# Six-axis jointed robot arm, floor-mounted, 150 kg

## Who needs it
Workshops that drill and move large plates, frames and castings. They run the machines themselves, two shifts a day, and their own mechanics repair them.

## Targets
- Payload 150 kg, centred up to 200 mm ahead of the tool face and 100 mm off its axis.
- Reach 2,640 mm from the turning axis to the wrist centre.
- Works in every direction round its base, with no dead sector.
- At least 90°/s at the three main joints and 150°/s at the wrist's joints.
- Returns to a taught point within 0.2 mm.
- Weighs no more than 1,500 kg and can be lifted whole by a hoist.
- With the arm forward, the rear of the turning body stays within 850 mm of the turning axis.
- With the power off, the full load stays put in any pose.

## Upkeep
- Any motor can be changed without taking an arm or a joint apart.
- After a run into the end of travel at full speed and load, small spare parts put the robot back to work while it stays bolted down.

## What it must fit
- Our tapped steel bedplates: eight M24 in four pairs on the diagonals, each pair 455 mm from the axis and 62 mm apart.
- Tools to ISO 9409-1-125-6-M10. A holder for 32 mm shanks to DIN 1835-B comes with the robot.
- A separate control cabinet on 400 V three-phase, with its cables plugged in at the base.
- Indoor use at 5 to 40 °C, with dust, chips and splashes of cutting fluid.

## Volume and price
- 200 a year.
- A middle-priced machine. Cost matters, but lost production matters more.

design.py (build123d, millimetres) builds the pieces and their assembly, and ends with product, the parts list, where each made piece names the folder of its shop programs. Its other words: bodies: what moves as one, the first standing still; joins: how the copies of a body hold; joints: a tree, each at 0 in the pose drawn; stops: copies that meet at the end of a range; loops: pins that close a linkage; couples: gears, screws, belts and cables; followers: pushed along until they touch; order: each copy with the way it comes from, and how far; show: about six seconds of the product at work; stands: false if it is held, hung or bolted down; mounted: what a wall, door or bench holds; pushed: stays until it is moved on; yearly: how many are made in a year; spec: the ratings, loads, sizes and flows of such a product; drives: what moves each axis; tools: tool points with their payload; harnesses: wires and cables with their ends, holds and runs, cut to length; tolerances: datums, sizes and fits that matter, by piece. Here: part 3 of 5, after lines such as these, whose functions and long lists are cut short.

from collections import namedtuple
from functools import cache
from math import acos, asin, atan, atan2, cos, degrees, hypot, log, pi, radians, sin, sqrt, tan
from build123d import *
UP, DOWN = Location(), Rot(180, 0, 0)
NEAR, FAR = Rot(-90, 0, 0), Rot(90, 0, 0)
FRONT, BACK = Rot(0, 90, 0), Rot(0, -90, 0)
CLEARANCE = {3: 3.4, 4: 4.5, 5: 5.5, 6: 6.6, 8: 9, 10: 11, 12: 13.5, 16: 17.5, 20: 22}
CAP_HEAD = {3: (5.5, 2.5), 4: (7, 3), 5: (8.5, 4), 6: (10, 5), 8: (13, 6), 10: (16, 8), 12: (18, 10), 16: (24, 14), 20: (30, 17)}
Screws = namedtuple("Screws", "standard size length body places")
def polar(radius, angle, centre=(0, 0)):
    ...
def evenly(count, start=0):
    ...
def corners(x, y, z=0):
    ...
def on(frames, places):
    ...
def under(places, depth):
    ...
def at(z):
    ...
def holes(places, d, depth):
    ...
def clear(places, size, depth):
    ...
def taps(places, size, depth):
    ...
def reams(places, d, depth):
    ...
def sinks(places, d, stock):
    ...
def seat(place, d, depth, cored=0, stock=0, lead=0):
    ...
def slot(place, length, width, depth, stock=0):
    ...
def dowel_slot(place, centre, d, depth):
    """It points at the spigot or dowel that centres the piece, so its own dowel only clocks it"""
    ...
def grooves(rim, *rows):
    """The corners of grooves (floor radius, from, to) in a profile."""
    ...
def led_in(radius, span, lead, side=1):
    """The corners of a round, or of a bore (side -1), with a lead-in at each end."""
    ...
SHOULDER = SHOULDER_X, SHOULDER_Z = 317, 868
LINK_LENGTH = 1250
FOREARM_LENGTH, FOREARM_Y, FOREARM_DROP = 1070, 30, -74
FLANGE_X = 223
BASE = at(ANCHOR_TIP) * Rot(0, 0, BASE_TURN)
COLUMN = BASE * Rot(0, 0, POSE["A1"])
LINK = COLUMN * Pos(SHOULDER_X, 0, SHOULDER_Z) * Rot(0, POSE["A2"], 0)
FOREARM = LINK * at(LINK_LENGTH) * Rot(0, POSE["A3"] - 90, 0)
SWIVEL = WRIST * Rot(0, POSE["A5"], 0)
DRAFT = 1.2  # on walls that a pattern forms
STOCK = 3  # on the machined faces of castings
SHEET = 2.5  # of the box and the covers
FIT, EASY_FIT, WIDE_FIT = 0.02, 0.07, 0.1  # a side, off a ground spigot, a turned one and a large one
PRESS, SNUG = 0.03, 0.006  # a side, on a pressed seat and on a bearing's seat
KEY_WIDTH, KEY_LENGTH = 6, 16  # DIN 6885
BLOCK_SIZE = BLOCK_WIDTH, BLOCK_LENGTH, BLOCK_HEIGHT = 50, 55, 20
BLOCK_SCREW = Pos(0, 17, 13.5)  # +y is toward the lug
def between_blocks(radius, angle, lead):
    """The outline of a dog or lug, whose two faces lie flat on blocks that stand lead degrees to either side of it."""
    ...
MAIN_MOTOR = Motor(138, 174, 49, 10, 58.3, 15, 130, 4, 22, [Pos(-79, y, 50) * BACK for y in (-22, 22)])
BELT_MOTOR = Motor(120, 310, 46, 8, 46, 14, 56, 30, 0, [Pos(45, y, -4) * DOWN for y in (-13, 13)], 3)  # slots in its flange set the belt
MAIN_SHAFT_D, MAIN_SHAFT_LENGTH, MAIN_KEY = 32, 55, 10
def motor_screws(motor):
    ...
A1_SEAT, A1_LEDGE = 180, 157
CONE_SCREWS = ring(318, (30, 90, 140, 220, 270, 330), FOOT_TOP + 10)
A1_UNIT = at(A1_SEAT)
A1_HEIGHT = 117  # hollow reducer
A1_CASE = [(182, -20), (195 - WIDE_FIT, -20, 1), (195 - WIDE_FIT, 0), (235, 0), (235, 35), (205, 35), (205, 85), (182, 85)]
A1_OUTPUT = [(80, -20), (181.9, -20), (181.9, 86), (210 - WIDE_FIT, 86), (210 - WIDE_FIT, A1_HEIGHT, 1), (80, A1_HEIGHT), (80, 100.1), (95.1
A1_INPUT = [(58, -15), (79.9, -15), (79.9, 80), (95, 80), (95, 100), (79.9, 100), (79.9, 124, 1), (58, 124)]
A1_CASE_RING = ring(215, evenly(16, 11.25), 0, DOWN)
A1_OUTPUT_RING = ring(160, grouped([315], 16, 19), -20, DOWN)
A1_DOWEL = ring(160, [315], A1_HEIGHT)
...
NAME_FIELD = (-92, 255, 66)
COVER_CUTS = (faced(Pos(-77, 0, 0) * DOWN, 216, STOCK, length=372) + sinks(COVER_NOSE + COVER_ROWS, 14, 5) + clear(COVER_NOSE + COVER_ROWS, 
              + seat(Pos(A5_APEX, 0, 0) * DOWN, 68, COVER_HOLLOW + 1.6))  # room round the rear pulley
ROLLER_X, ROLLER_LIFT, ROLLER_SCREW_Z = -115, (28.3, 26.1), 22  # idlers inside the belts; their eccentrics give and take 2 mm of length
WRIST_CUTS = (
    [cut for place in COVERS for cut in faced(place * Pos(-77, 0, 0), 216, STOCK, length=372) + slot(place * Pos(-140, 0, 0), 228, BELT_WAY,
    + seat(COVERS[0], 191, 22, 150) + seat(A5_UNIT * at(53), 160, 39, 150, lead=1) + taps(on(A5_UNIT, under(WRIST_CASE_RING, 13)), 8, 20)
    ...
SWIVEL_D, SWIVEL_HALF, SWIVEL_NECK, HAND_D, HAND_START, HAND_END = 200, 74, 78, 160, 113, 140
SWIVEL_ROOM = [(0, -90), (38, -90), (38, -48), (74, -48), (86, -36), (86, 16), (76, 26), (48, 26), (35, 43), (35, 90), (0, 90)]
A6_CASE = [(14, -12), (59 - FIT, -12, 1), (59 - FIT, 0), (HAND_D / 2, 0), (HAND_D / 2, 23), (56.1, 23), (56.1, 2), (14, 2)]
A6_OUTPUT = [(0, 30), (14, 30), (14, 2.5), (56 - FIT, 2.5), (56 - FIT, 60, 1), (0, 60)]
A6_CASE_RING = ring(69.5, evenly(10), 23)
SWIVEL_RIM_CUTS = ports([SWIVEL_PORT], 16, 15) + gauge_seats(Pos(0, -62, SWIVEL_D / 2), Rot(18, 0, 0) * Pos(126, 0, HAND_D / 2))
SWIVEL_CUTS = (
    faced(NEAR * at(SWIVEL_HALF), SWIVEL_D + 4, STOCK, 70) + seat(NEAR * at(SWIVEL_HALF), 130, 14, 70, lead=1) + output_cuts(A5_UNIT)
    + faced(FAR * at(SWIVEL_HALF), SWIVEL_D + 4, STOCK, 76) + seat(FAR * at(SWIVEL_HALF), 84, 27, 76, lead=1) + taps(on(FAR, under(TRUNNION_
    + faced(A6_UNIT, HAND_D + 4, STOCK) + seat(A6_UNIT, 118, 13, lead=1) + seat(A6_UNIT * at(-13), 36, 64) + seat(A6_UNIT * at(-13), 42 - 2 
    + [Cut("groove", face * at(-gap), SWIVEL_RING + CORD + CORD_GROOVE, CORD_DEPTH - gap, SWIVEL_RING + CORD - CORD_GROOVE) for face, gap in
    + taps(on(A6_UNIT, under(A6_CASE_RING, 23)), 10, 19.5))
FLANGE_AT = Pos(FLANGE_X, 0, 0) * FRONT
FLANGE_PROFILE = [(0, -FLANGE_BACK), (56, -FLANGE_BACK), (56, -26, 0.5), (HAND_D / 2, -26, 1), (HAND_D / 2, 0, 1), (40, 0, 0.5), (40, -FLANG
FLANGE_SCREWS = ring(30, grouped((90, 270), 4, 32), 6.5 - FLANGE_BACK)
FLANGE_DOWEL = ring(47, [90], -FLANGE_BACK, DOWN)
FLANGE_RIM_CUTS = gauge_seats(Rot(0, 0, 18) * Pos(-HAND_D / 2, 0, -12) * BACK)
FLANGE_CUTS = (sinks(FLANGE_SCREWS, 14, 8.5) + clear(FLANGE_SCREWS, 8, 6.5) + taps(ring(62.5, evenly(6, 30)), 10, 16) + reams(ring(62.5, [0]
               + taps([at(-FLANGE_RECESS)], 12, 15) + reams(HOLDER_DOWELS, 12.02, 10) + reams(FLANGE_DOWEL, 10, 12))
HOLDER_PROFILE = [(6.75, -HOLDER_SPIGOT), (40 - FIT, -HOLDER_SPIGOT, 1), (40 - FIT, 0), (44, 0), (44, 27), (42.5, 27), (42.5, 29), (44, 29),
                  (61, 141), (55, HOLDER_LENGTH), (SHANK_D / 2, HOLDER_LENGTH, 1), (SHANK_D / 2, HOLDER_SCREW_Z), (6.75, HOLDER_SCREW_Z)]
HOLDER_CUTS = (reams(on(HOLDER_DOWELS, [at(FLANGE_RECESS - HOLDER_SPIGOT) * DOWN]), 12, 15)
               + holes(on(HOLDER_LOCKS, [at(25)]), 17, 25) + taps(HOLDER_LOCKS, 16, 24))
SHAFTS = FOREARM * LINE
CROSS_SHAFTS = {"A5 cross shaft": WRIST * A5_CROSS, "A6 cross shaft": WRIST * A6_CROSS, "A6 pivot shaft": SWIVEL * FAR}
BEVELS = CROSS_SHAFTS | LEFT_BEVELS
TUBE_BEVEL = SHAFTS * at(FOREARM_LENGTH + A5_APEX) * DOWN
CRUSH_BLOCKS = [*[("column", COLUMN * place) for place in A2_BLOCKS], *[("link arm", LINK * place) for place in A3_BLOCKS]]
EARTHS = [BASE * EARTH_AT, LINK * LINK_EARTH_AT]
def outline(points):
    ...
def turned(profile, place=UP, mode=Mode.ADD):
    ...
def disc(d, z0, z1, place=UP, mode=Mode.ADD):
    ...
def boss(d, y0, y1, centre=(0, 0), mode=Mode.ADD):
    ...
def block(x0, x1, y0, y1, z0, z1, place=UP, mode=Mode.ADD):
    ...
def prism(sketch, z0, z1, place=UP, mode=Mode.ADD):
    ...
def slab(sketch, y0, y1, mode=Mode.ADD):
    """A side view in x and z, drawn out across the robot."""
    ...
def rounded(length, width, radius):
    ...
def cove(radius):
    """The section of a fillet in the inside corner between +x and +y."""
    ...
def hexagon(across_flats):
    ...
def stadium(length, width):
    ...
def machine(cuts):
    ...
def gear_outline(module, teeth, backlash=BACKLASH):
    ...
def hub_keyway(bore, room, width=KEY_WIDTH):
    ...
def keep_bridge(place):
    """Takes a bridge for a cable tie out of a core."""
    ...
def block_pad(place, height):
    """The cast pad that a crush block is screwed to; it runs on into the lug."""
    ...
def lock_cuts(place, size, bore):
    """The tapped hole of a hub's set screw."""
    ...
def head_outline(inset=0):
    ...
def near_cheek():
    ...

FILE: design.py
def head_and_far_rib():
    with BuildPart() as head:
        slab(head_outline(), FAR_RIB[0], NEAR_RIB[0])
        fillet([edge for edge in head.faces().sort_by(Axis.Y)[0].edges() if edge.bounding_box().max.X > CHIN_X + 1], FAR_EDGE)
    with BuildPart() as rib:
        with BuildSketch(Plane.XZ.offset(-FAR_RIB[1])):
            with BuildLine():
                ThreePointArc(*FAR_RIB_CREST[1:], RIB_TAIL[0])
                Polyline(*RIB_TAIL, (FAR_RIB_CREST[0][0], DECK), *FAR_RIB_CREST[:2])
            make_face()
        extrude(amount=FAR_RIB[1] - FAR_RIB[0], dir=(0, -1, 0))
        fillet(rib.faces().sort_by(Axis.Y)[0].edges().filter_by(GeomType.CIRCLE), FAR_EDGE)
    return [head.part, rib.part]


def rib_pad(side_view, y, height):
    with BuildPart() as pad:
        slab(side_view, *sorted((y, y + height)))
        fillet(pad.faces().sort_by(Axis.Y)[-1 if height > 0 else 0].edges().sort_by(Axis.Z)[1:], PAD_EDGE)
    return pad.part


def bracket_cheek():
    with BuildPart() as cheek:
        slab(CHEEK, *CHEEK_Y)
        fillet(cheek.faces().sort_by(Axis.Y)[0].edges().filter_by(Axis.X, reverse=True).filter_by(Axis.Z, reverse=True), CHEEK_EDGE)
        fillet(cheek.edges().sort_by_distance((PIVOT_X, CHEEK_Y[0], SHELF_BOTTOM))[0], SHELF_EDGE)
        edge_centre = Pos(CHEEK[-1][0], CHEEK_Y[0] + SHELF_EDGE, SHELF_BOTTOM + SHELF_EDGE)
        root = edge_centre * at(-SHELF_EDGE) * FAR * Rot(0, 0, 180) * cove(HEEL_ROOT)
        extrude(root, CHEEK_Y[1] - CHEEK_Y[0] - SHELF_EDGE, dir=(0, 1, 0))
        revolve(root, Axis(edge_centre * BACK), 90)
        split(bisect_by=Plane.XZ.offset(-CHEEK_Y[0]), keep=Keep.BOTTOM)
    return cheek.part


@cache
def column_skin():
    with BuildPart() as skin:
        add(head_and_far_rib())
        add(near_cheek())
        turned([(0, DISC_BOTTOM - STOCK), (228, DISC_BOTTOM - STOCK), (228, DISC_BOTTOM), (DISC_R, DISC_BOTTOM), (DISC_R, DISC_TOP, 5),
                (TURRET_R, DISC_TOP), (TURRET_R, DECK, 5), (0, DECK)])
        disc(410, 280, A1_SEAT + A1_HEIGHT - STOCK, mode=Mode.SUBTRACT)
        prism(A1_DOG, A1_DOG_TIP - STOCK, DISC_BOTTOM, A1_DOG_AT)
        slab(REAR_WALL, FAR_RIB[1], NEAR_RIB[0])
        add([rib_pad(OUTER_PAD, NEAR_RIB[1], 10), rib_pad(INNER_PAD, NEAR_RIB[0], -9), rib_pad(INNER_PAD, FAR_RIB[1], 9)])
        for x in (-STRIP_X, STRIP_X):
            slab(Pos(x, 0) * outline(STRIP), NEAR_RIB[1], NEAR_RIB[1] + STRIP_HEIGHT)
        prism(DUCT, DECK, DUCT_TOP)
        add(bracket_cheek())
        block(CHEEK[0][0], -30, CHEEK_Y[1], FAR_RIB[0], SHELF_BOTTOM, DECK)
        tail_top, tail_foot = (Vector(x, FAR_RIB[0], z) for x, z in RIB_TAIL[:2])
        slope = (tail_top - tail_foot).normalized()
        extrude(Pos(tail_foot) * Rot(0, 0, 90) * cove(SHELF_ROOT), (DECK - SHELF_BOTTOM) / slope.Z, dir=slope)
        boss(70, FAR_RIB[0] - 4, FAR_RIB[0], (PIVOT_X, PIVOT_Z))
        for (angle, side), place in zip(A2_STOPS, A2_BLOCKS):
            prism(between_blocks(A2_DOG_R, angle + side * A2_DOG_LEAD, A2_DOG_LEAD), -COLUMN_WALL, A2_PAD + BLOCK_HEIGHT, A2_AT * FAR * at(-FAR_RIB[0]))
            block_pad(place, A2_PAD + 2)
    return skin.part


@cache
def column_room():
    """All that the cores keep open: one hollow through turret, head and ribs, the motor recess and the pockets underneath."""
    wall = COLUMN_WALL
    far, near = FAR_RIB[0] + wall, NEAR_RIB[1] - wall
    with BuildPart() as room:
        turned([(0, 342), (132, 342), (140, 330), (185, 330), (205, TURRET_FLOOR), (TURRET_R - wall, TURRET_FLOOR, 8), (TURRET_R - wall, DECK - wall, 8), (0, DECK - wall)])
        slab(head_outline(wall), far, near)
        prism([(90, -50), (300, -50), (300, 110), (190, 255), (90, 255)], DECK - 20, DECK + 20)
        slab(NEAR_RIB_ROOM, NEAR_RIB[0] + wall, near)
        slab(FAR_RIB_ROOM, far, FAR_RIB[1] - wall)
        boss(RECESS_D + 2 * wall, far - 1, near + 1, SHOULDER, Mode.SUBTRACT)
        boss(70, far - 1, 0, (PIVOT_X, PIVOT_Z), Mode.SUBTRACT)
        for angle, side in A2_STOPS:  # bosses behind the stop lugs
            boss(110, far - 1, far + 22, polar(A2_DOG_R, angle + side * (A2_DOG_LEAD - 2), SHOULDER), Mode.SUBTRACT)
        block(-FEED_PAD_HALF, FEED_PAD_HALF, far - 1, RECESS_FLOOR, RECESS_D / 2, DRUM_R, A2_AT, Mode.SUBTRACT)
        prism(DUCT_ROOM, DECK - 20, DUCT_TOP - wall)
        prism(rounded(*DUCT_HATCH, 16), -wall - 2, 1, DUCT_COVER_AT)
        for place in (COLUMN_BRIDGE, DUCT_BRIDGE):
            keep_bridge(place)
        for place in LIFTING_THREADS:
            disc(50, -56, 0, place, Mode.SUBTRACT)
        for place in A1_GREASE_PORTS:
            disc(32, GEAR_ROOF - DECK, 0, place, Mode.SUBTRACT)
        prism(rounded(146, 146, 14), -45, STOCK, A1_MOTOR_AT, Mode.SUBTRACT)
        turned([(0, -90), (149, -90), (149, -53), (60, -53), (60, -25), (108, -25), (108, RECESS_FLOOR), (RECESS_D / 2, RECESS_FLOOR),
                (RECESS_D / 2, NEAR_RIB[1] - 5), (RECESS_D / 2 + 10, NEAR_RIB[1] + 5), (0, NEAR_RIB[1] + 5)], A2_AT * NEAR)
        block(88, 175, -4, 52, 700, 905)  # cable way from the recess
        disc(HOSE_BORE, -20, 5, HOSE_PLATE_AT)
        prism(WELL, DECK - 20, DECK + 1)
        disc(236, 280, GEAR_ROOF - STOCK)
        disc(47, 0, 15, PIVOT_PINS[1])
        disc(94, 300, 370)
        disc(120, -75, 10, A1_MOTOR_AT)
        turned([(228, 280), (DISC_R - wall, 280), (DISC_R - wall, DISC_TOP - wall, 5), (TURRET_R, DISC_TOP - wall, 5), (TURRET_R, 302), (238, 302), (228, DISC_BOTTOM)])
        prism(A1_DOG, A1_DOG_TIP, TURRET_FLOOR - wall, A1_DOG_AT, Mode.SUBTRACT)
        slab(CHEEK_ROOM, CHEEK_Y[0] + wall, CHEEK_Y[1] - wall)
        prism(SHELF_ROOM, SHELF_FLOOR_TOP, DECK - wall)
        for outer, inner in ((CHEEK_Y[0] + wall, CHEEK_Y[1] - wall), SHELF_ROOM_Y):  # both are open underneath, behind the floor
            prism([(BRACKET_ROOM_X, outer), (SHELF_FLOOR_X, outer, SHELF_FLOOR_ROUND), (SHELF_FLOOR_X, inner, SHELF_FLOOR_ROUND), (BRACKET_ROOM_X, inner)],
                  SHELF_BOTTOM - 1, SHELF_FLOOR_TOP)
        block(-575, -415, -328, -92, DECK - 20, DECK + 1)  # the counterbalance dips through the shelf
    return room.part


def make_column():
    with BuildPart() as column:
        add(column_skin())
        add(column_room(), mode=Mode.SUBTRACT)
        machine(COLUMN_CUTS)
    return column.part


def make_deck_cover():
    with BuildPart() as cover:
        prism(rounded(*DECK_COVER_SIZE, 6), 0, SHEET)
        prism(rounded(MAIN_MOTOR.size + 3, MAIN_MOTOR.size + 3, 18), 0, 200, DECK_COVER_AT.inverse() * A1_MOTOR_AT, Mode.SUBTRACT)
        prism(DUCT, DECK, DUCT_TOP, DECK_COVER_AT.inverse() * Pos(-2, 1, 0), Mode.SUBTRACT)
        machine(clear(DECK_SCREWS, 6, SHEET))
    return cover.part


def make_duct_cover():
    with BuildPart() as cover:
        prism(rounded(*DUCT_COVER_SIZE, 6), 0, SHEET)
        machine(clear(DUCT_SCREWS, 6, SHEET))
    return cover.part


def lathe_piece(profile, cuts=()):
    with BuildPart() as piece:
        turned(profile)
        if cuts:
            machine(cuts)
    return piece.part


def make_guide_tube():
    return lathe_piece(GUIDE_TUBE_PROFILE)


def make_tube_liner():
    return lathe_piece(LINER_PROFILE)


def make_a1_gear():
    with BuildPart() as gear:
        turned(A1_GEAR_PROFILE)
        prism(gear_outline(A1_MODULE, A1_GEAR_TEETH), -1, 50, mode=Mode.INTERSECT)
        machine(A1_GEAR_CUTS)
    return gear.part


def make_a1_pinion():
    with BuildPart() as pinion:
        turned(A1_PINION_PROFILE)
        prism(gear_outline(A1_MODULE, A1_PINION_TEETH), -1, 50, mode=Mode.INTERSECT)
        hub_keyway(MAIN_SHAFT_D, 3.3, MAIN_KEY)
        machine(lock_cuts(A1_PINION_LOCK, 8, MAIN_SHAFT_D))
    return pinion.part


def input_pinion(length):
    with BuildPart() as pinion:
        prism(gear_outline(SPLINE_MODULE, SPLINE_TEETH), 70, length + 1)
        disc(60, -1, 70)
        turned(input_pinion_profile(length), mode=Mode.INTERSECT)
        machine(INPUT_PINION_CUTS)
    return pinion.part


def make_a2_pinion():
    return input_pinion(A2_PINION_LENGTH)


def make_a3_pinion():
    return input_pinion(A3_PINION_LENGTH)


def hose_hexagon(height, cuts):
    with BuildPart() as plate:
        prism(hexagon(HEXAGON_FLATS), 0, height)
        machine(cuts)
    return plate.part


def make_hose_plate():
    return hose_hexagon(HOSE_PLATE_HEIGHT, HOSE_PLATE_CUTS)


def make_hose_clamp():
    return hose_hexagon(HOSE_CLAMP_HEIGHT, HOSE_CLAMP_CUTS + STRAP_CUTS)


def insert_half(side):
    turn, bore = Rot(0, 0, HOSE_TURN), GRIP_BORE / 2
    ribs = grooves(bore, *[(GRIP_RIB_BORE / 2, z - 0.8, z + 0.8) for z in GRIP_RIBS])
    with BuildPart() as insert:
        turned([(0, HOSE_CLAMP_FLOOR), (HOSE_CLAMP_BORE / 2 - INSERT_PLAY, HOSE_CLAMP_FLOOR, 1), (HOSE_CLAMP_BORE / 2 - INSERT_PLAY, HOSE_CLAMP_HEIGHT + 3, 1), (0, HOSE_CLAMP_HEIGHT + 3)])
        disc(GRIP_D, -8, GRIP_LENGTH, HOSE_GRIP)
        disc(HOSE_WAY_D + 12, -30, 4, HOSE_KNEE)
        split(bisect_by=Plane.XY.offset(HOSE_CLAMP_FLOOR))
        turned([(0, 0), (bore, 0), *ribs, (bore, GRIP_LENGTH - 4), (bore + 1.5, GRIP_LENGTH), (0, GRIP_LENGTH)], HOSE_GRIP, Mode.SUBTRACT)
        disc(HOSE_WAY_D, -70, 8, HOSE_KNEE, Mode.SUBTRACT)
        machine(holes(STRAP_SCREWS, 10.5, STRAP_LENGTH - STRAP_SPARE))
        block(0, HEXAGON_FLATS, -0.4, 0.4, 0, HEXAGON_FLATS, turn, Mode.SUBTRACT)  # the halves meet behind, and stand open at the hose
        split(bisect_by=Plane(turn * (NEAR if side > 0 else FAR)))
    return insert.part


def make_hose_insert():
    return insert_half(1)


def make_lower_hose_insert():
    return insert_half(-1)


# ================================================================ link arm
def link_outline(inset):
    half = LINK_LENGTH / 2
    hollow = (half ** 2 + LINK_WAIST ** 2 - LINK_R ** 2) / (2 * (LINK_R - LINK_WAIST))
    x, z = polar(LINK_R - inset, degrees(asin(half / (hollow + LINK_R))))
    with BuildSketch() as sketch:
        with BuildLine():
            for side in (-1, 1):
                ThreePointArc((side * x, z), (side * (LINK_WAIST - inset), half), (side * x, LINK_LENGTH - z))
            ThreePointArc((-x, z), (0, inset - LINK_R), (x, z))
            ThreePointArc((-x, LINK_LENGTH - z), (0, LINK_LENGTH + LINK_R - inset), (x, LINK_LENGTH - z))
        make_face()
    return sketch.sketch


def drafted_half(sketch, parting, y, edge):
    """One half of a casting, from its parting plane to the face at y, with draft and a rounded edge."""
    with BuildPart() as half:
        slab(sketch, *sorted((parting, y)))
        draft(half.faces().filter_by(Axis.Y, reverse=True), Plane((0, parting, 0), z_dir=(0, y - parting, 0)), DRAFT)
        fillet(half.faces().sort_by(Axis.Y)[-1 if y > parting else 0].edges(), edge)
    return half.part


def link_body(inset):
    return [drafted_half(link_outline(inset), LINK_PARTING, y, edge - inset) for y, edge in zip((LINK_INNER - inset, LINK_OUTER + inset), LINK_EDGES)]


def head_pocket(grow):
    x, z = HEAD_POCKET_END
    with BuildSketch() as sketch:
        with BuildLine():
            arc = CenterArc((0, LINK_LENGTH), HEAD_POCKET_R + grow, -16, 212)
            Polyline(arc @ 1, (-x - grow, z - min(grow, 14)), (x + grow, z - min(grow, 14)), arc @ 0)
        make_face()
    return sketch.sketch


def arc_outline(arc, rest):
    with BuildSketch() as sketch:
        with BuildLine():
            ThreePointArc(arc)
            Polyline(arc[-1], *rest, arc[0])
        make_face()
    return sketch.sketch


@cache
def link_arm_skin():
    with BuildPart() as skin:
        add(link_body(0))
        slab(arc_outline(LUG_WEB, [(250, LINK_HEEL), (250, -250), (-250, -250), (-250, LUG_WEB[0][1])]), -420, LINK_FOOT_Y, Mode.SUBTRACT)
        slab(arc_outline(LUG_SCOOP, [(-215, -100), (LUG_SCOOP[0][0], -100)]), -420, LUG_Y[0], Mode.SUBTRACT)
        slab(arc_outline(LUG_RELIEF, [(LUG[0], LUG_RELIEF[-1][1]), LUG]), LINK_FOOT_Y, LINK_FOOT_Y + LUG_RELIEF_DEPTH, Mode.SUBTRACT)
        boss(2 * LUG_R, *LUG_Y, LUG)
        slab(arc_outline(LUG_BLEND, [(LUG[0], LUG_BLEND[-1][1]), LUG]), *LUG_Y)
        slab(ROD_WAY, *FORK_Y, Mode.SUBTRACT)
        disc(57, 0, 5, LUG_PIN_AT, Mode.SUBTRACT)
        slab(head_pocket(0), -420, HEAD_POCKET_FLOOR, Mode.SUBTRACT)
        slab(between_blocks(A2_DOG_R, A2_DOG_ANGLE, A2_DOG_LEAD), LINK_INNER - LINK_EDGES[0], FAR_RIB[0] - A2_PAD)
        lug = A3_AT * FAR * at(-LINK_INNER - A3_PAD - BLOCK_HEIGHT) * outline(between_blocks(A3_DOG_R, A3_LUG_ANGLE, A3_LUG_LEAD))
        extrude(lug, A3_PAD + BLOCK_HEIGHT + 2, dir=(0, -1, 0))
        for place in A3_BLOCKS:
            block_pad(place, A3_PAD + 2)
    return skin.part

@cache
def link_arm_room():
    with BuildPart() as room:
        add(link_body(LINK_WALL))
        slab(head_pocket(30), -420, -198, Mode.SUBTRACT)
        slab([(-220, 15), (-95, 132), (44, 180), (44, LINK_HEEL + 14), (220, LINK_HEEL + 14), (220, -220), (-220, -220)], -420, LINK_FOOT_Y + 12, Mode.SUBTRACT)
        slab([(-220, 95), (-104, 5), (-100, -72), (-10, -176), (-10, -225), (-220, -225)], -420, -95, Mode.SUBTRACT)
        boss(396, -135, -100, mode=Mode.SUBTRACT)
        boss(110, -145, LINK_INNER, polar(A2_DOG_R, A2_DOG_ANGLE), Mode.SUBTRACT)  # backs the A2 dog
        for (radius, width), y in A3_LUG_BACKING:
            with BuildSketch(Plane(A3_AT * FAR * at(-LINK_INNER))):
                SlotArc(Edge.make_circle(radius, start_angle=A3_LUG_ANGLE - 22, end_angle=A3_LUG_ANGLE + 22), width)
            extrude(amount=LINK_INNER - y, mode=Mode.SUBTRACT)
        boss(300, -169, -90)
        boss(270, -260, -150, (0, LINK_LENGTH))
        boss(284, -150, -90, (0, LINK_LENGTH))
        for place in LINK_FITTINGS:
            disc(HOSE_BORE, -25, 5, place)
    return room.part


def make_link_arm():
    with BuildPart() as arm:
        add(link_arm_skin())
        add(link_arm_room(), mode=Mode.SUBTRACT)
        machine(LINK_CUTS)
    return arm.part


# ================================================================ counterbalance
def make_barrel():
    return lathe_piece(BARREL_PROFILE)


def make_cylinder_head():
    return lathe_piece(HEAD_PROFILE, HEAD_CUTS)


def make_breather_filter():
    with BuildPart() as pad:
        prism(stadium(*BREATHER[:2]), 0, BREATHER[2])
    return pad.part


def plate_outline():
    x, y = PLATE_CORNER
    with BuildSketch() as sketch:
        with BuildLine():
            for side in (-1, 1):
                ThreePointArc((side * x, -y), (side * PLATE_CROWN, 0), (side * x, y))
                Line((-x, side * y), (x, side * y))
        make_face()
        fillet(sketch.vertices(), 16)
    return sketch.sketch


def end_plate(cuts, openings=()):
    with BuildPart() as plate:
        prism(plate_outline(), 0, PLATE_HEIGHT)
        chamfer(plate.faces().filter_by(Axis.Z).edges(), PLATE_CHAMFER)
        for place, d in openings:
            disc(d, 0, PLATE_HEIGHT, place, Mode.SUBTRACT)
        machine(cuts)
    return plate.part


def make_rear_plate():
    return end_plate(REAR_PLATE_CUTS)


def make_front_plate():
    return end_plate(PLATE_CUTS, FRONT_PLATE_HOLES)


def yoke_outline():
    return rounded(*YOKE_SIZE[:2], 88)


def make_yoke():
    with BuildPart() as yoke:
        prism(yoke_outline(), -YOKE_SIZE[2] / 2, YOKE_SIZE[2] / 2)
        chamfer(yoke.faces().filter_by(Axis.Z).edges(), YOKE_CHAMFER)
        machine(YOKE_CUTS)
    return yoke.part


def make_gland():
    return lathe_piece(GLAND_PROFILE)


def make_piston():
    with BuildPart() as piston:
        turned(PISTON_PROFILE)
        machine([PISTON_HOLLOW])
        root = PISTON_HOLLOW.place * Pos(PISTON_HOLLOW.cored / 2, 0, -PISTON_HOLLOW.depth)
        fillet(piston.edges().filter_by(GeomType.CIRCLE).sort_by(lambda edge: edge.distance_to(root.position))[0], PISTON_ROOT)
    return piston.part


def make_piston_rod():
    return lathe_piece(ROD_PROFILE, ROD_CUTS)


def eye_outline():
    return arc_outline([polar(EYE_R, 110), (EYE_R, 0), polar(EYE_R, -110)], [(-EYE_REACH, -ROD_D / 2), (-EYE_REACH, ROD_D / 2)])


def make_rod_eye():
    with BuildPart() as eye:
        prism(eye_outline(), -EYE_WIDTH / 2, EYE_WIDTH / 2)
        machine(EYE_CUTS)
    return eye.part


def make_pivot_pin():
    return lathe_piece(PIVOT_PIN_PROFILE, PIVOT_PIN_CUTS)


def make_lug_pin():
    return lathe_piece(LUG_PIN_PROFILE, LUG_PIN_CUTS)


# ================================================================ forearm
def hose_hood():
    with BuildPart() as hood:
        disc(HOSE_WAY_D + 14, -105, 15, HOSE_WAY)
        split(bisect_by=Plane(HOSE_CLAMP_AT), keep=Keep.BOTTOM)
    return hood.part


@cache
def forearm_skin():
    with BuildPart() as skin:
        add([drafted_half(outline(SLAB), FOREARM_Y, FOREARM_Y + side * SLAB_HALF, 10) for side in (-1, 1)])
        split(bisect_by=Plane.YZ.offset(FOREARM_REAR - STOCK))
        turned([(0, NECK_START - 3), (NECK_D / 2, NECK_START + 3), (NECK_D / 2, NECK_END + STOCK), (0, NECK_END + STOCK)], LINE)
        with BuildSketch(Plane(LINE * at(NECK_BLEND))):  # the neck's round runs on along both edges of the slab
            Circle(NECK_D / 2)
            Rectangle(NECK_D + 2, 2 * SLAB_HALF, mode=Mode.INTERSECT)
        extrude(amount=NECK_START + 3 - NECK_BLEND)
        add([neck_root(side) for side in (-1, 1)])
        add(hose_hood())
        turned([(0, 20), (ELBOW_BOSS_D / 2 + 1, 20), (ELBOW_BOSS_D / 2, -1 - ELBOW_BOSS_Y), (ELBOW_FACE_D / 2 + 1, -1 - ELBOW_BOSS_Y),
                (ELBOW_FACE_D / 2, STOCK - ELBOW_BOSS_Y), (0, STOCK - ELBOW_BOSS_Y)], FAR)
        block(-170, FOREARM_REAR - STOCK, -31, 0, -100, 100, mode=Mode.SUBTRACT)
        extrude(FAR * at(-1 - ELBOW_BOSS_Y) * outline(A3_DOG_PLINTH), 21 + ELBOW_BOSS_Y, taper=-DRAFT)
        dog_tip = 2 - LINK_INNER - A3_PAD
        extrude(FAR * at(dog_tip) * outline([(*corner, 2) for corner in between_blocks(A3_DOG_R, A3_DOG_ANGLE, A3_DOG_LEAD)]), 20 - dog_tip, taper=-DRAFT)
        prism(rounded(190, 190, 6), -5, STOCK, A3_MOTOR_AT)
        for place in FOREARM_TOOLING:
            turned([(0, 0), (11, 0), (11.5, 10), (0, 10)], place, Mode.SUBTRACT)
        for place in on(HOSE_CLAMP_AT, under(HOSE_CLAMP_SCREWS, HOSE_CLAMP_GRIP)):
            prism(Pos(14, 0) * stadium(52, 24), -20, 0, place * Rot(0, 0, 240))
    return skin.part


def neck_root(side):
    """The cast fillet between one side of the slab and the back of the neck."""
    with BuildPart() as root:
        prism(cove(NECK_ROOT), SLAB_BOTTOM, SLAB_TOP, Pos(NECK_START + 3, FOREARM_Y + side * SLAB_HALF, 0) * Rot(0, 0, 135 - 45 * side))
        turned([(0, NECK_BLEND), (NECK_D / 2 - 1, NECK_BLEND), (NECK_D / 2 - 1, NECK_END), (0, NECK_END)], LINE, Mode.INTERSECT)
    return root.part


def forearm_web(far, near):
    half, foot = FOREARM_WALL / 2, FOREARM_WALL / 2 + WEB_ROOT + 1
    flank = [(foot, far - 1), (foot, far), (half, far, WEB_ROOT), (half, near, WEB_ROOT), (foot, near), (foot, near + 1)]
    with BuildPart() as web:
        prism(flank + [(-x, *rest) for x, *rest in reversed(flank)], SLAB_BOTTOM, SLAB_TOP, Pos(WEB_X, 0, 0))
        prism(stadium(*WEB_WINDOW), WEB_X - foot, WEB_X + foot, LINE, Mode.SUBTRACT)
    return web.part


@cache
def forearm_room():
    far, near = (FOREARM_Y + side * (SLAB_HALF - FOREARM_WALL) for side in (-1, 1))
    with BuildPart() as room:
        with BuildSketch(Plane.XZ.offset(-near)):
            add(outline(SLAB))
            offset(amount=-FOREARM_WALL - 1)
        extrude(amount=near - far, dir=(0, -1, 0))
        for y in (far, near):  # rim for the motor plate's screws
            block(-230, FOREARM_REAR + 24, y - 4, y + 4, SLAB_BOTTOM, SLAB_TOP, mode=Mode.SUBTRACT)
        prism(rounded(196, 196, 10), -16, 0, A3_MOTOR_AT, Mode.SUBTRACT)
        boss(ELBOW_BORE, -75, far + 1)
        block(*BULKHEAD, far - 1, near + 1, *BULKHEAD_Z, mode=Mode.SUBTRACT)
        block(-ELBOW_BORE / 2, BULKHEAD[1], far - BULKHEAD_FOOT, far, *BULKHEAD_Z, mode=Mode.SUBTRACT)
        disc(60, BULKHEAD[0] - 1, BULKHEAD[1] + 1, LINE)
        add(forearm_web(far, near), mode=Mode.SUBTRACT)
        for place in FOREARM_BRIDGES.values():
            keep_bridge(place)
        boss(130, far - 1, far + 5, polar(A3_DOG_R, A3_DOG_ANGLE), Mode.SUBTRACT)  # backs the A3 dog
        turned([(0, NECK_START + NECK_END_WALL), (110, NECK_START + NECK_END_WALL, 8), (110, 515), (95, 530), (95, NECK_END + 20), (0, NECK_END + 20)], LINE)
        with BuildSketch(Plane(LINE * at(NECK_BLEND))):  # the core follows the neck's round along both edges, so the wall stays even
            Circle(NECK_D / 2 - NECK_EDGE_WALL)
            Rectangle(NECK_D, near - far, mode=Mode.INTERSECT)
        extrude(amount=NECK_START + 30 - NECK_BLEND)
        for wall, inward in ((far, 1), (near, -1)):  # the side walls thicken toward the neck
            face, end = wall + inward * (NECK_SIDE_WALL - FOREARM_WALL), NECK_START + NECK_END_WALL
            prism([(NECK_SIDE_RAMP[0], wall - inward), (NECK_SIDE_RAMP[1], face), (end, face), (end, wall - inward)], SLAB_BOTTOM, SLAB_TOP, mode=Mode.SUBTRACT)
        disc(100, -20, 10, A3_MOTOR_AT)
        disc(HOSE_WAY_D, -100, 10, HOSE_WAY)
        for place in BELT_WINDOWS:
            turned([(0, -15), (BELT_WINDOW_D / 2, -15), (BELT_WINDOW_D / 2, 0), (BELT_WINDOW_D / 2 + 5, 0), (BELT_WINDOW_D / 2 + 5, 8), (0, 8)], place)
    return room.part


def make_forearm():
    with BuildPart() as forearm:
        add(forearm_skin())
        add(forearm_room(), mode=Mode.SUBTRACT)
        machine(FOREARM_TOOLING_CUTS + FOREARM_CUTS)
    return forearm.part


@cache
def motor_plate_casting():
    top = MOTOR_PLATE_HEIGHT + STOCK
    middle = (SLAB_TOP + SLAB_BOTTOM) / 2 - MOTOR_PLATE_AT.position.Z
    with BuildPart() as plate:
        with BuildSketch(Plane.XY.offset(-STOCK)):
            with Locations((middle, 0)):
                Rectangle(SLAB_TOP - SLAB_BOTTOM, 2 * SLAB_HALF)
        extrude(amount=top + STOCK, taper=DRAFT)
        fillet(plate.edges().group_by(Axis.Z)[-1].filter_by(Axis.X), 24)
        fillet([edge for edge in plate.edges() if abs(edge.center().X - middle) > 200 and edge.center().Z > 0], 9)
        for place in on(list(WRIST_MOTORS.values()), corners(BELT_MOTOR.pitch, BELT_MOTOR.pitch)):
            turned([(0, -22), (8, -22), (7.3, STOCK), (0, STOCK)], place)
    return plate.part


def make_motor_plate():
    with BuildPart() as plate:
        add(motor_plate_casting())
        machine(MOTOR_PLATE_CUTS)
    return plate.part


def make_neck_spacer():
    return lathe_piece(SPACER_PROFILE, SPACER_CUTS)


def make_a4_housing():
    return lathe_piece(A4_HOUSING_PROFILE, A4_HOUSING_CUTS)


# ================================================================ wrist drive
def drive_shaft(d, span, cuts, wall):
    return lathe_piece(led_in(d / 2, span, SHAFT_LEAD) + led_in(d / 2 - wall, span, SHAFT_LEAD, -1)[::-1], cuts)


def make_outer_shaft():
    return drive_shaft(OUTER_D, OUTER_SPAN, OUTER_SHAFT_CUTS, TUBE_WALL)


def make_middle_shaft():
    return drive_shaft(MIDDLE_D, MIDDLE_SPAN, MIDDLE_SHAFT_CUTS + STEADY_CUTS, TUBE_WALL)


def make_inner_shaft():
    return lathe_piece(INNER_SHAFT_PROFILE, INNER_SHAFT_CUTS)


def make_cross_shaft():
    return lathe_piece(CROSS_SHAFT_PROFILE, CROSS_SHAFT_CUTS)


def make_gear_spacer():
    return lathe_piece(GEAR_SPACER_PROFILE)


def make_cartridge():
    return lathe_piece(CARTRIDGE_PROFILE, CARTRIDGE_CUTS)


def make_trunnion():
    return lathe_piece(TRUNNION_PROFILE, TRUNNION_CUTS)


def groove_side(teeth):
    """One side of the groove on +x: the root's centre, both ends of the flank, the tip's centre, and where the tip runs into the rim."""
    (depth, root, flank, tip), rim = GROOVES[teeth], pulley_radius(teeth)
    centre, along, across = Vector(rim - depth + root, 0), Vector(polar(1, flank)), Vector(polar(1, flank + 90))
    start = centre + across * root
    length = sqrt((rim - tip) ** 2 - (start.dot(across) + tip) ** 2) - start.dot(along)
    corner = start + along * length + across * tip
    return [(spot.X, spot.Y) for spot in (centre, start, start + along * length, corner, corner.normalized() * rim)]


def pulley_groove(teeth):
    (depth, _, _, tip), rim = GROOVES[teeth], pulley_radius(teeth)
    _, start, end, _, crest = groove_side(teeth)
    with BuildSketch() as groove:
        with BuildLine():
            Line(start, end)
            RadiusArc(end, crest, -tip)
            Polyline(crest, (rim + 1, crest[1]), (rim + 1, 0))
            mirror(about=Plane.XZ)
            ThreePointArc(start, (rim - depth, 0), (start[0], -start[1]))
        make_face()
    return groove.sketch


def toothed_pulley(profile, teeth, bore, key_room, lock):
    groove = pulley_groove(teeth)
    with BuildPart() as pulley:
        turned(profile)
        with BuildSketch():
            with PolarLocations(0, teeth):
                add(groove)
        extrude(amount=PULLEY_FACE, mode=Mode.SUBTRACT)
        hub_keyway(bore, key_room)
        machine(lock_cuts(lock * at(2), 5, bore))
    return pulley.part


def make_pulley():
    return toothed_pulley(PULLEY_PROFILE, SMALL_TEETH, SHAFT_D, KEY_ROOM, PULLEY_LOCK)


def make_a4_pulley():
    return toothed_pulley(A4_PULLEY_PROFILE, LARGE_TEETH, OUTER_D, LOW_KEY_ROOM, A4_PULLEY_LOCK)


def make_a5_pulley():
    return toothed_pulley(A5_PULLEY_PROFILE, LARGE_TEETH, MIDDLE_D, LOW_KEY_ROOM, A5_PULLEY_LOCK)


def make_spur_gear():
    with BuildPart() as gear:
        turned(SPUR_PROFILE)
        prism(gear_outline(SPUR_MODULE, SPUR_TEETH, SPUR_BACKLASH), -1, 30, mode=Mode.INTERSECT)
        hub_keyway(SHAFT_D, LOW_KEY_ROOM)
        machine(lock_cuts(SPUR_LOCK, 4, SHAFT_D))
    return gear.part


def bevel_slant(height):
    """The angle to the axis of the cone that lies so many modules above the pitch cone."""
    return pi / 4 + atan(height * BEVEL_MODULE / BEVEL_CONE)


def bevel_flank(z, height, side, hand):
    """A point on one flank of the gap that crosses +x: a spherical involute, wound on a logarithmic spiral."""
    base, slant = asin(sin(pi / 4) * cos(radians(BEVEL_PRESSURE))), bevel_slant(height)
    unrolled = [acos(cos(cone) / cos(base)) / sin(base) - acos(tan(base) / tan(cone)) for cone in (slant, pi / 4)]
    half = (pi + BEVEL_BACKLASH) / 2 / BEVEL_TEETH + unrolled[0] - unrolled[1]
    wound = tan(radians(BEVEL_SPIRAL)) * sqrt(2) * log(z / cos(slant) / (BEVEL_CONE - BEVEL_FACE / 2))
    return Vector(*polar(z * tan(slant), degrees(side * half + hand * wound)), z)


@cache
def bevel_gaps(hand):
    sections = []
    for z in (21, 25, 29, 33, 37):
        left, right = ([bevel_flank(z, height, side, hand) for height in (-BEVEL_DEDENDUM, -0.6, 0, 0.5, 1)] for side in (-1, 1))
        with BuildLine() as section:
            Spline(left)
            ThreePointArc(left[-1], (*polar(z * tan(bevel_slant(1)), degrees(atan2(left[-1].Y + right[-1].Y, left[-1].X + right[-1].X))), z), right[-1])
            Spline(right[::-1])
            Line(right[0], left[0])
        sections.append(Face(section.wire()))
    with BuildPart() as gap:
        loft(sections)
    return [Rot(0, 0, angle) * gap.part for angle in evenly(BEVEL_TEETH, 180 / BEVEL_TEETH)]


def mitre_gear(profile, hand, bore, key_room, lock):
    with BuildPart() as gear:
        turned(profile)
        add(bevel_gaps(hand), mode=Mode.SUBTRACT)
        hub_keyway(bore, key_room)
        machine(lock_cuts(lock, 5, bore))
    return gear.part


def make_bevel_gear():
    return mitre_gear(BEVEL_PROFILE, RIGHT_HAND, SHAFT_D, KEY_ROOM, BEVEL_LOCK)


def make_left_bevel_gear():
    return mitre_gear(BEVEL_PROFILE, LEFT_HAND, SHAFT_D, KEY_ROOM, BEVEL_LOCK)


def make_tube_bevel_gear():
    return mitre_gear(TUBE_BEVEL_PROFILE, LEFT_HAND, MIDDLE_D, LOW_KEY_ROOM, TUBE_BEVEL_LOCK)


# ================================================================ wrist
def wrist_outline(inset=0):
    radius, rear = WRIST_R - inset, WRIST_REAR + inset
    with BuildSketch() as sketch:
        add(arc_outline([(0, radius), (radius, 0), (0, -radius)], [(rear, -radius), (rear, radius)]))
        fillet(sketch.vertices().group_by(Axis.X)[0], WRIST_EDGE + 2)
    return sketch.sketch


def fork_cheek():
    with BuildPart() as cheek:
        prism(wrist_outline(), FORK_RELIEF, WRIST_SEAM)
        fillet(cheek.faces().sort_by(Axis.Z)[0].edges(), FORK_EDGE)
    return cheek.part

@cache
def wrist_body_casting():
    with BuildPart() as body:
        slab(wrist_outline(), -WRIST_SEAM - STOCK, WRIST_SEAM + STOCK)
        slab(CROTCH, -FORK_RELIEF - FORK_EDGE, FORK_RELIEF + FORK_EDGE, Mode.SUBTRACT)
        add([facing * fork_cheek() for facing in (NEAR, FAR)])
        disc(STUB_D, STUB_END - STOCK, WRIST_REAR + 10, FRONT)
        turned(GEAR_HOOD, FRONT)
        slab(WRIST_ROOM, -104, 104, Mode.SUBTRACT)
        turned(GEAR_WAY, FRONT, Mode.SUBTRACT)
        disc(GEAR_RECESS_D, 0, CROSS_BOSS_SPAN[0], A6_CROSS, Mode.SUBTRACT)
        for place, cover in zip((A5_CROSS, A6_CROSS), COVERS):
            prism(arc_outline(CROSS_BOSS_BACK, CROSS_BOSS_WEB), *CROSS_BOSS_SPAN, place)
            prism(BELT_POCKET, BELT_FLOOR + STOCK - WRIST_SEAM, STOCK, cover, Mode.SUBTRACT)
        for facing, cored in ((NEAR, 150), (FAR, 134)):
            prism(CROTCH, CROSS_BOSS_SPAN[0], FORK_RELIEF, facing, Mode.SUBTRACT)
            disc(FORK_BOSS_D, FORK_GAP, FORK_RELIEF + 1, facing)
            disc(cored, 0, 150, facing, Mode.SUBTRACT)
        for place in (A5_CROSS, A6_CROSS, Pos(A5_APEX, 0, 0) * BACK):
            disc(66, 0, 150, place, Mode.SUBTRACT)
    return body.part


def make_wrist_body():
    with BuildPart() as body:
        add(wrist_body_casting())
        machine(WRIST_CUTS)
    return body.part


def make_a5_buffer():
    with BuildPart() as buffer:
        prism(rounded(*A5_BUFFER_SIZE[:2], 4), 0, A5_BUFFER_SIZE[2])
        disc(HAND_D, 0, FLANGE_X, A5_BUFFER_SADDLE, Mode.SUBTRACT)
        disc(A5_BUFFER_NOTCH_D, 0, A5_BUFFER_SIZE[2], A5_BUFFER_NOTCH, Mode.SUBTRACT)
        for place in A5_BUFFER_CORNERS:
            prism(rounded(4 * A5_BUFFER_ROOM, 4 * A5_BUFFER_ROOM, A5_BUFFER_ROOM), A5_BUFFER_FLOOR, A5_BUFFER_SIZE[2], place, Mode.SUBTRACT)
        for place in A5_BUFFER_PEGS:
            turned(PEG_PROFILE, place)
        machine(A5_BUFFER_CUTS)
    return buffer.part


def make_wear_sleeve():
    return lathe_piece(WEAR_SLEEVE_PROFILE)


def cover_dome(inset, height, angle, edge):
    with BuildPart() as dome:
        prism(wrist_outline(inset), -STOCK, height)
        draft(dome.faces().filter_by(Axis.Z, reverse=True), Plane.XY, angle)
        fillet(dome.faces().sort_by(Axis.Z)[-1].edges(), edge)
    return dome.part


@cache
def wrist_cover_casting():
    middle, length, width = NAME_FIELD
    with BuildPart() as cover:
        add(cover_dome(0, COVER_HEIGHT, DRAFT, WRIST_EDGE))
        add(cover_dome(COVER_RIM, COVER_HOLLOW, 2, 3), mode=Mode.SUBTRACT)
        prism(Pos(middle, 0) * rounded(length, width, 2), COVER_HEIGHT - 1, COVER_HEIGHT, mode=Mode.SUBTRACT)
    return cover.part


def make_wrist_cover():
    with BuildPart() as cover:
        add(wrist_cover_casting())
        machine(COVER_CUTS)
    return cover.part


@cache
def swivel_casting():
    with BuildPart() as swivel:
        boss(SWIVEL_D, -SWIVEL_HALF - STOCK, SWIVEL_HALF + STOCK)
        turned(SWIVEL_ROOM, NEAR, Mode.SUBTRACT)
        turned([(0, 64), (30, 64), (SWIVEL_NECK / 2, 85), (SWIVEL_NECK / 2, HAND_START), (HAND_D / 2, HAND_START), (HAND_D / 2, HAND_END + STOCK), (0, HAND_END + STOCK)], FRONT)
    return swivel.part


def make_swivel_housing():
    with BuildPart() as swivel:
        add(swivel_casting())
        machine(SWIVEL_CUTS + SWIVEL_RIM_CUTS)
    return swivel.part


def make_tool_flange():
    return lathe_piece(FLANGE_PROFILE, FLANGE_CUTS + FLANGE_RIM_CUTS)


def make_tool_holder():
    return lathe_piece(HOLDER_PROFILE, HOLDER_CUTS)


# ================================================================ bought units and standard parts
def servo_stator(motor):
    half = motor.size / 2
    with BuildPart() as stator:
        block(-half, half, -half, half, 0, motor.length)
        for angle in evenly(4):
            block(motor.notch, half, motor.notch, half, motor.flange, motor.length, Rot(0, 0, angle), Mode.SUBTRACT)
        machine(sinks(motor_screws(motor), CAP_HEAD[motor.screw][0] + 1.5, motor.length) + clear(motor_screws(motor), motor.screw, motor.flange))
        if motor.slide:  # slots, and room over them for the screws' heads
            for width, depth, height in ((CLEARANCE[motor.screw], motor.flange, 0), (CAP_HEAD[motor.screw][0] + 1, 0, motor.screw + 1)):
                machine([cut for place in motor_screws(motor) for cut in slot(place, width + 2 * motor.slide, width, depth, height)])
        if motor.cap:  # brake housing, resolver cover and shaft cap
            top = motor.length + motor.cap
            with BuildSketch(Plane.XY.offset(motor.length)):
                Rectangle(0.68 * motor.size, 0.68 * motor.size)
                with GridLocations(0.72 * motor.size, 0.72 * motor.size, 2, 2):
                    Circle(0.2 * motor.size, mode=Mode.SUBTRACT)
            extrude(amount=motor.cap)
            turned([(0, top), (0.24 * motor.size, top), (0.24 * motor.size, top + 8, 1), (13, top + 8), (13, top + 16, 3), (0, top + 16)])
        else:
            disc(72, motor.length, motor.length + 3)
        turned([(0, 0), (motor.spigot / 2 - FIT, 0), (motor.spigot / 2 - FIT, -motor.nose, 1), (0, -motor.nose)])
        for place in motor.sockets:
            disc(23 if motor.cap else 17, -12, 0, place)
        disc(half + 1, 19.9, 0.6 * motor.length + 0.1, mode=Mode.SUBTRACT)
        disc(35.1, -motor.nose, 20, mode=Mode.SUBTRACT)
    return stator.part


def servo_rotor(motor, d, length, key_width, key_length, key_height):
    with BuildPart() as rotor:
        disc(motor.size / 2, 20, 0.6 * motor.length)
        turned([(0, 20), (17.5, 20), (17.5, -motor.nose), (d / 2 - FIT, -motor.nose), (d / 2 - FIT, -length, 0.5), (0, -length)])
        prism(stadium(key_length, key_width), 0, d / 2 + key_height, at(3 + key_length / 2 - length) * FRONT)
    return rotor.part


def splined_hub(z):
    """With 0.12 of play a flank, it takes up the 0.07 by which a carrier may sit off the motor's axis."""
    with BuildPart() as hub:
        disc(63.8, z, z + 40)
        prism(gear_outline(SPLINE_MODULE, SPLINE_TEETH, -0.1), z, z + 40, mode=Mode.SUBTRACT)
        disc(SPLINE_MODULE * (SPLINE_TEETH - 1), z, z + 40, mode=Mode.SUBTRACT)
    return hub.part


def a4_input():
    with BuildPart() as hub:
        turned([(16.5, 3), *WRIST_INPUT, (26, 75), (OUTER_D / 2, 75, 0.5), (OUTER_D / 2, 50), (16.5, 50)])
        block(0, OUTER_D / 2 + LOW_KEY_ROOM, -KEY_WIDTH / 2, KEY_WIDTH / 2, 55, 76, mode=Mode.SUBTRACT)
    return hub.part


def a5_input():
    with BuildPart() as shaft:
        turned([(0, 3), *WRIST_INPUT, (26, 62), (14, 62), (14, 74), (SHAFT_D / 2, 74), (SHAFT_D / 2, 94, 0.5), (0, 94)])
        prism(stadium(KEY_LENGTH, KEY_WIDTH), 0, 12.5, at(84) * FRONT)
    return shaft.part


def sleeve(bore, outside, width, edge=0.3):
    return lathe_piece([(bore / 2, 0), (outside / 2, 0, edge), (outside / 2, width, edge), (bore / 2, width)])


def o_ring(bore, cord):
    with BuildPart() as seal:
        Torus((bore + cord) / 2, cord / 2)
    return seal.part


def groove_ring(groove, running_d):
    """A lip seal, wiper or guide ring as it lies in its groove; its lips are left off"""
    floor, start, end = groove
    return sleeve(*sorted((2 * floor, running_d)), abs(end - start) - 0.3, 0.2)


def in_groove(groove):
    return at(min(groove[1:]) + 0.15)


def key(height):
    with BuildPart() as feather:
        prism(stadium(KEY_LENGTH, KEY_WIDTH), 0, height)
    return feather.part


def belt(teeth, other_teeth, centres):
    """A toothed belt from a pulley at the origin to one along +x; its teeth are left off."""
    with BuildPart() as band:
        for grow, mode in ((BELT_BACK, Mode.ADD), (0, Mode.SUBTRACT)):
            first, second = pulley_radius(teeth) + grow, pulley_radius(other_teeth) + grow
            angle = degrees(acos((first - second) / centres))
            with BuildSketch():
                with BuildLine():
                    here, there = CenterArc((0, 0), first, angle, 360 - 2 * angle), CenterArc((centres, 0), second, -angle, 2 * angle)
                    Line(here @ 1, there @ 0)
                    Line(there @ 1, here @ 0)
                make_face()
            extrude(amount=BELT_WIDTH / 2, both=True, mode=mode)
    return band.part


def wrist_belt(apex, lift):
    """A toothed belt round two like pulleys and their idler; its teeth are left off"""
    with BuildPart() as band:
        for grow, mode in ((BELT_BACK, Mode.ADD), (0, Mode.SUBTRACT)):
            with BuildSketch():
                Polygon((0, 0), (-apex, 0), (ROLLER_X - apex, lift), align=None)
                offset(amount=pulley_radius(SMALL_TEETH) + grow)
            extrude(amount=BELT_WIDTH / 2, both=True, mode=mode)
    return band.part


def stud(size, length):
    return lathe_piece([(0, 0), (size / 2, 0, 0.6), (size / 2, -length, 0.6), (0, -length)])


def dowel(d, length):
    return lathe_piece([(0, 0), (d / 2, 0, d / 10), (d / 2, length, d / 10), (0, length)])


@cache
def screw(standard, size, length):
    head, socket = CAP_HEAD[size]
    shank = [(0, -length), (size / 2, -length, min(0.6, 0.12 * size)), (size / 2, 0)]
    with BuildPart() as bolt:
        if standard == "ISO4762":
            turned(shank + [(head / 2, 0), (head / 2, size, size / 10), (0, size)])
            prism(hexagon(socket), 0.45 * size, size, mode=Mode.SUBTRACT)
        elif standard == "ISO7380":
            rim = size * (0.95 if size < 6 else 0.875)
            turned(shank + [(rim, 0), (rim, 0.08 * size), (0.9 * rim, 0.22 * size), (0.68 * rim, 0.42 * size), (0.42 * rim, 0.55 * size), (0, 0.55 * size)])
            prism(hexagon(0.6 * size), 0.2 * size, size, mode=Mode.SUBTRACT)
        else:
            turned(shank + [(0, 0)])
            prism(hexagon(size / 2), -0.5 * size, 0, mode=Mode.SUBTRACT)
    return bolt.part


def hex_part(across_flats, height, bore=0, shank=0, length=0):
    """A nut, or a hexagon on a threaded shank: anchor, plug, valve."""
    with BuildPart() as part:
        prism(hexagon(across_flats), 0, height)
        if shank:
            disc(shank, -length, 0)
        if bore:
            disc(bore, 1 if shank else 0, height, mode=Mode.SUBTRACT)
    return part.part


def studded(d, height, size, length):
    return lathe_piece([(0, -length), (size / 2, -length, 0.6), (size / 2, 0), (d / 2, 0), (d / 2, height, 2), (0, height)])


def cable_gland():
    with BuildPart() as gland:
        add(hex_part(13, 16, shank=10, length=8))
        Hole(SWITCH_CABLE_D / 2)
    return gland.part


def clinch_nuts(size):
    hole, d, height, places = CLINCH_NUTS[size]
    nut = lathe_piece([(size / 2, -0.9), (hole / 2, -0.9), (hole / 2, 0), (d / 2, 0), (d / 2, height), (size / 2, height)])
    return [BASE * place * DOWN * nut for place in under(places, SHEET)]


def tension_roller():
    """Toothed idler and eccentric hub are drawn as one, without teeth"""
    rim = pulley_radius(SMALL_TEETH)
    return lathe_piece([(4.5, 0), (9, 0), (9, 17), (rim, 17), (rim, 31), (7, 31), (7, ROLLER_SCREW_Z), (4.5, ROLLER_SCREW_Z)])


def steady_bush():
    inner, outer = (SHAFT_D + EASY_FIT) / 2, STEADY_D / 2 + FIT
    return lathe_piece([(inner, 0, 0.5), (outer, 0, 0.2), (outer, STEADY_LENGTH, 0.2), (inner, STEADY_LENGTH, 0.5)])


def buffer_bush():
    bore, shank, head, top = CLEARANCE[5] / 2, LIMITER_D / 2, LIMITER_HEAD_D / 2, A5_BUFFER_FLOOR + LIMITER_HEAD
    return lathe_piece([(bore, 0), (shank, 0, 0.5), (shank, A5_BUFFER_FLOOR), (head, A5_BUFFER_FLOOR), (head, top), (bore, top)])


def hub_seal():
    """Its rim alone touches the bearing, whose outer ring presses it home."""
    rim = HUB_SEAL_D / 2 + PRESS
    return lathe_piece([(HUB_LAND_D / 2, 0), (rim, 0, 0.8), (rim, HUB_SEAL_WIDTH), (rim - 3, HUB_SEAL_WIDTH), (HUB_LAND_D / 2, HUB_SEAL_WIDTH / 2)])


def wave_spring():
    """Its crests are drawn 0.1 into the faces that they press on."""
    swing, steps = (FLOAT_GAP - WAVE_STRIP) / 2 + 0.1, 8
    strip = outline([(WAVE_BORE / 2, 0), (WAVE_D / 2, 0), (WAVE_D / 2, WAVE_STRIP), (WAVE_BORE / 2, WAVE_STRIP)])
    with BuildPart() as wave:
        loft([Rot(0, 0, 360 / WAVES * k / steps) * at((FLOAT_GAP - WAVE_STRIP) / 2 + swing * sin(2 * pi * k / steps)) * FAR * strip for k in range(steps + 1)])
    with BuildPart() as spring:
        with PolarLocations(0, WAVES):
            add(wave.part)
    return spring.part


def window_plug():
    rim = BELT_WINDOW_D / 2
    return lathe_piece([(0, 0), (rim - 3, 0), (rim - 3, -7), (rim + 0.3, -7, 1), (rim + 0.3, 0), (rim + 4, 0), (rim + 4, 2, 0.5), (0, 2)])


def hose_fitting(hose):
    return lathe_piece([(hose / 2 - 4, 0), (FITTING_D / 2, 0), (FITTING_D / 2, FITTING_HEIGHT, 3), (hose / 2, FITTING_HEIGHT, 1), (hose / 2, 2), (hose / 2 - 4, 2)],
                       sinks(FITTING_SCREWS, 9.5, 10) + clear(FITTING_SCREWS, 5, 10))


def harness_clamp():
    with BuildPart() as clamp:
        Box(*HARNESS_CLAMP_SIZE, align=(Align.CENTER, Align.CENTER, Align.MIN))
        disc(HARNESS_D, -20, 20, at(HARNESS_CLAMP_SIZE[2] / 2) * FRONT, Mode.SUBTRACT)
        machine(clear(HARNESS_CLAMP_SCREWS, 6, HARNESS_CLAMP_SIZE[2]))
    return clamp.part


def panel_socket():
    with BuildPart() as socket:
        prism(rounded(*SOCKET_BODY, 3), -10, 28)
        prism(rounded(108, 42, 4), 0, 4)
        prism(rounded(76, 26, 2), 14, 28, mode=Mode.SUBTRACT)
        machine(clear(SOCKET_SCREWS, 4, 4))
    return socket.part


# The reducers' parts: profile, holes, grams. Their flanges are to the robot maker's order, and their insides are left off
WRIST_CASE_CUTS = sinks(WRIST_CASE_RING, 13.6, 9) + clear(WRIST_CASE_RING, 8, 13) + taps(on(at(75), under(COVER_NOSE, COVER_SCREW_Z)), 8, 19)
WRIST_OUTPUT_CUTS = clear(WRIST_OUTPUT_RING, 10, 62) + reams(WRIST_DOWEL, 10, 11)
REDUCER_PARTS = {
    "A1 reducer case": (A1_CASE, taps(A1_CASE_RING, 16, 26), 34000),
    "A1 reducer output": (A1_OUTPUT, clear(A1_OUTPUT_RING, 12, 137) + reams(A1_DOWEL, 10, 11), 62000),
    "A1 reducer input": (A1_INPUT, taps(on(at(A1_GEAR_Z - A1_SEAT), under(A1_GEAR_RING, 11)), 8, 17), 8000),
    "A2 reducer case": (A2_CASE, sinks(A2_CASE_RING, 19, 13) + clear(A2_CASE_RING, 12, 13) + reams(A2_DOWEL, 10, 11), 17000),
    "A2 reducer carrier": (A2_CARRIER, taps(A2_CARRIER_RING, 16, 24), 38000),
    "A3 reducer case": (A3_CASE, clear(A3_CASE_RING, 10, 22), 14000),
    "A3 reducer carrier": (A3_CARRIER, clear(A3_CARRIER_RING, 12, 198) + reams(A3_DOWEL, 10, 11)
                           + seat(Pos(*A3_MOTOR_XZ) * DOWN, 40, 14) + seat(Pos(*A3_MOTOR_XZ, 13.9) * DOWN, 64, 40.2), 38000),
    "A4 reducer case": (WRIST_CASE, WRIST_CASE_CUTS, 4000),
    "A4 reducer output": (WRIST_OUTPUT, WRIST_OUTPUT_CUTS, 4800),
    "A5 reducer case": (WRIST_CASE, WRIST_CASE_CUTS, 4000),
    "A5 reducer output": (WRIST_OUTPUT, WRIST_OUTPUT_CUTS, 4800),
    "A6 reducer case": (A6_CASE, clear(A6_CASE_RING, 10, 23), 2600),
    "A6 reducer output": (A6_OUTPUT, taps(on(at(FLANGE_X - HAND_END), under(FLANGE_SCREWS, 6.5)), 8, 16)
                          + dowel_slot(at(FLANGE_X - HAND_END) * FLANGE_DOWEL[0] * DOWN, UP, 10, 11), 3700),
}


def reducer(part):
    return lathe_piece(*REDUCER_PARTS[part][:2])


# Bearings: sizes, then for each copy the body of its outer ring, that of its inner ring, and its place.
BEARINGS = {
    "6004": ((20, 42, 12), [
        *[("swivel" if "pivot" in body else "wrist", body, place * at(z)) for body, place in CROSS_SHAFTS.items() for z in CROSS_BEARINGS],
        ("wrist", "A6 shaft", BEVELS["A6 shaft"] * at(BEVEL_BACK)), ("swivel", "A6 input", SWIVEL * FRONT * at(A6_BEARING)), ("A5 shaft", "A6 shaft", SHAFTS * at(A5_PULLEY_X))]),
    "6906": ((30, 47, 9), [("A4 shaft", "A5 shaft", SHAFTS * at(A4_PULLEY_X))]),
    "6008": ((40, 68, 15), [("forearm", "A4 shaft", SHAFTS * at(BULKHEAD[0]))]),
    "6010": ((50, 80, 16), [("wrist", "A5 shaft", SHAFTS * at(A4_FACE))]),
    "6811": ((55, 72, 9), [("wrist", "A5 shaft", TUBE_BEVEL * at(HUB_COLLAR_END))]),
    "6824": ((120, 150, 16), [("wrist", "swivel", SWIVEL * FAR * at(FLOAT_Z - 16))]),
}


def bearing_rings(number, outer):
    (bore, outside, width), copies = BEARINGS[number]
    race = bore + 0.32 * (outside - bore)
    shape = sleeve(race + 0.6, outside, width) if outer else sleeve(bore - 2 * SNUG, race, width)
    return [place * shape for _, _, place in copies]


KEYS = [(body, place * Pos(SHAFT_D / 2 - KEY_SUNK, 0, z) * FRONT) for shafts, z in zip((BEVELS, CROSS_SHAFTS), CROSS_KEYS) for body, place in shafts.items()]
LOW_KEYS = [(body, SHAFTS * Pos(d / 2 - LOW_KEY_SUNK, 0, z) * FRONT)
            for body, d, stations in (("A4 shaft", OUTER_D, OUTER_KEYS), ("A5 shaft", MIDDLE_D, MIDDLE_KEYS), ("A6 shaft", SHAFT_D, INNER_KEYS[:1])) for z in stations]
DOWELS = [("column", COLUMN * A1_UNIT * A1_DOWEL[0]), ("link arm", LINK * A2_UNIT * A2_DOWEL[0]), ("forearm", FOREARM * A3_UNIT * A3_DOWEL[0]),
          ("wrist", FOREARM * A4_UNIT * WRIST_DOWEL[0]), ("swivel", SWIVEL * A5_UNIT * WRIST_DOWEL[0]), ("flange", SWIVEL * FLANGE_AT * FLANGE_DOWEL[0] * DOWN)]
GLAND_AT = HEAD_AT * at(HEAD_FLOOR)
EYE_AT = at(BALANCER_LENGTH) * FAR * Rot(0, 0, 90)

# Screws in the joints are of class 12.9, tie rods 8.8; these, their nuts and all set screws go in with thread locker.
SCREWS = {
    "Cone screw": Screws("ISO4762", 8, 25, "base", on(BASE, CONE_SCREWS)),
    "Rail screw": Screws("ISO4762", 6, 25, "base", on(BASE * RAIL_AT, RAIL_SCREWS)),

    "Stop cover screw": Screws("ISO7380", 5, 10, "base", on(BASE * STOP_COVER_AT, STOP_COVER_SCREWS)),
    "Block screw": Screws("ISO4762", 6, 25, [body for body, _ in CRUSH_BLOCKS], [place * BLOCK_SCREW for _, place in CRUSH_BLOCKS]),
    "Earth screw": Screws("ISO4762", 6, 12, ["base", "link arm"], on(EARTHS, [at(1.6)])),
    "Box earth screw": Screws("ISO4762", 5, 8, "base", [BASE * BOX_EARTH_AT * at(1.6)]),
    "Harness clamp screw": Screws("ISO4762", 6, 70, "base", on(BASE * HARNESS_CLAMP_AT, HARNESS_CLAMP_SCREWS)),
    "Box screw": Screws("ISO7380", 6, 12, "base", on(BASE, BOX_SIDE_SCREWS + BOX_ROOF_SCREWS)),
    "Lid screw": Screws("ISO7380", 5, 20, "base", on(BASE * LID_AT * at(GASKET), LID_SCREWS)),
    "Socket screw": Screws("ISO4762", 4, 10, "base", on(BASE, on(SOCKET_AT, SOCKET_SCREWS))),
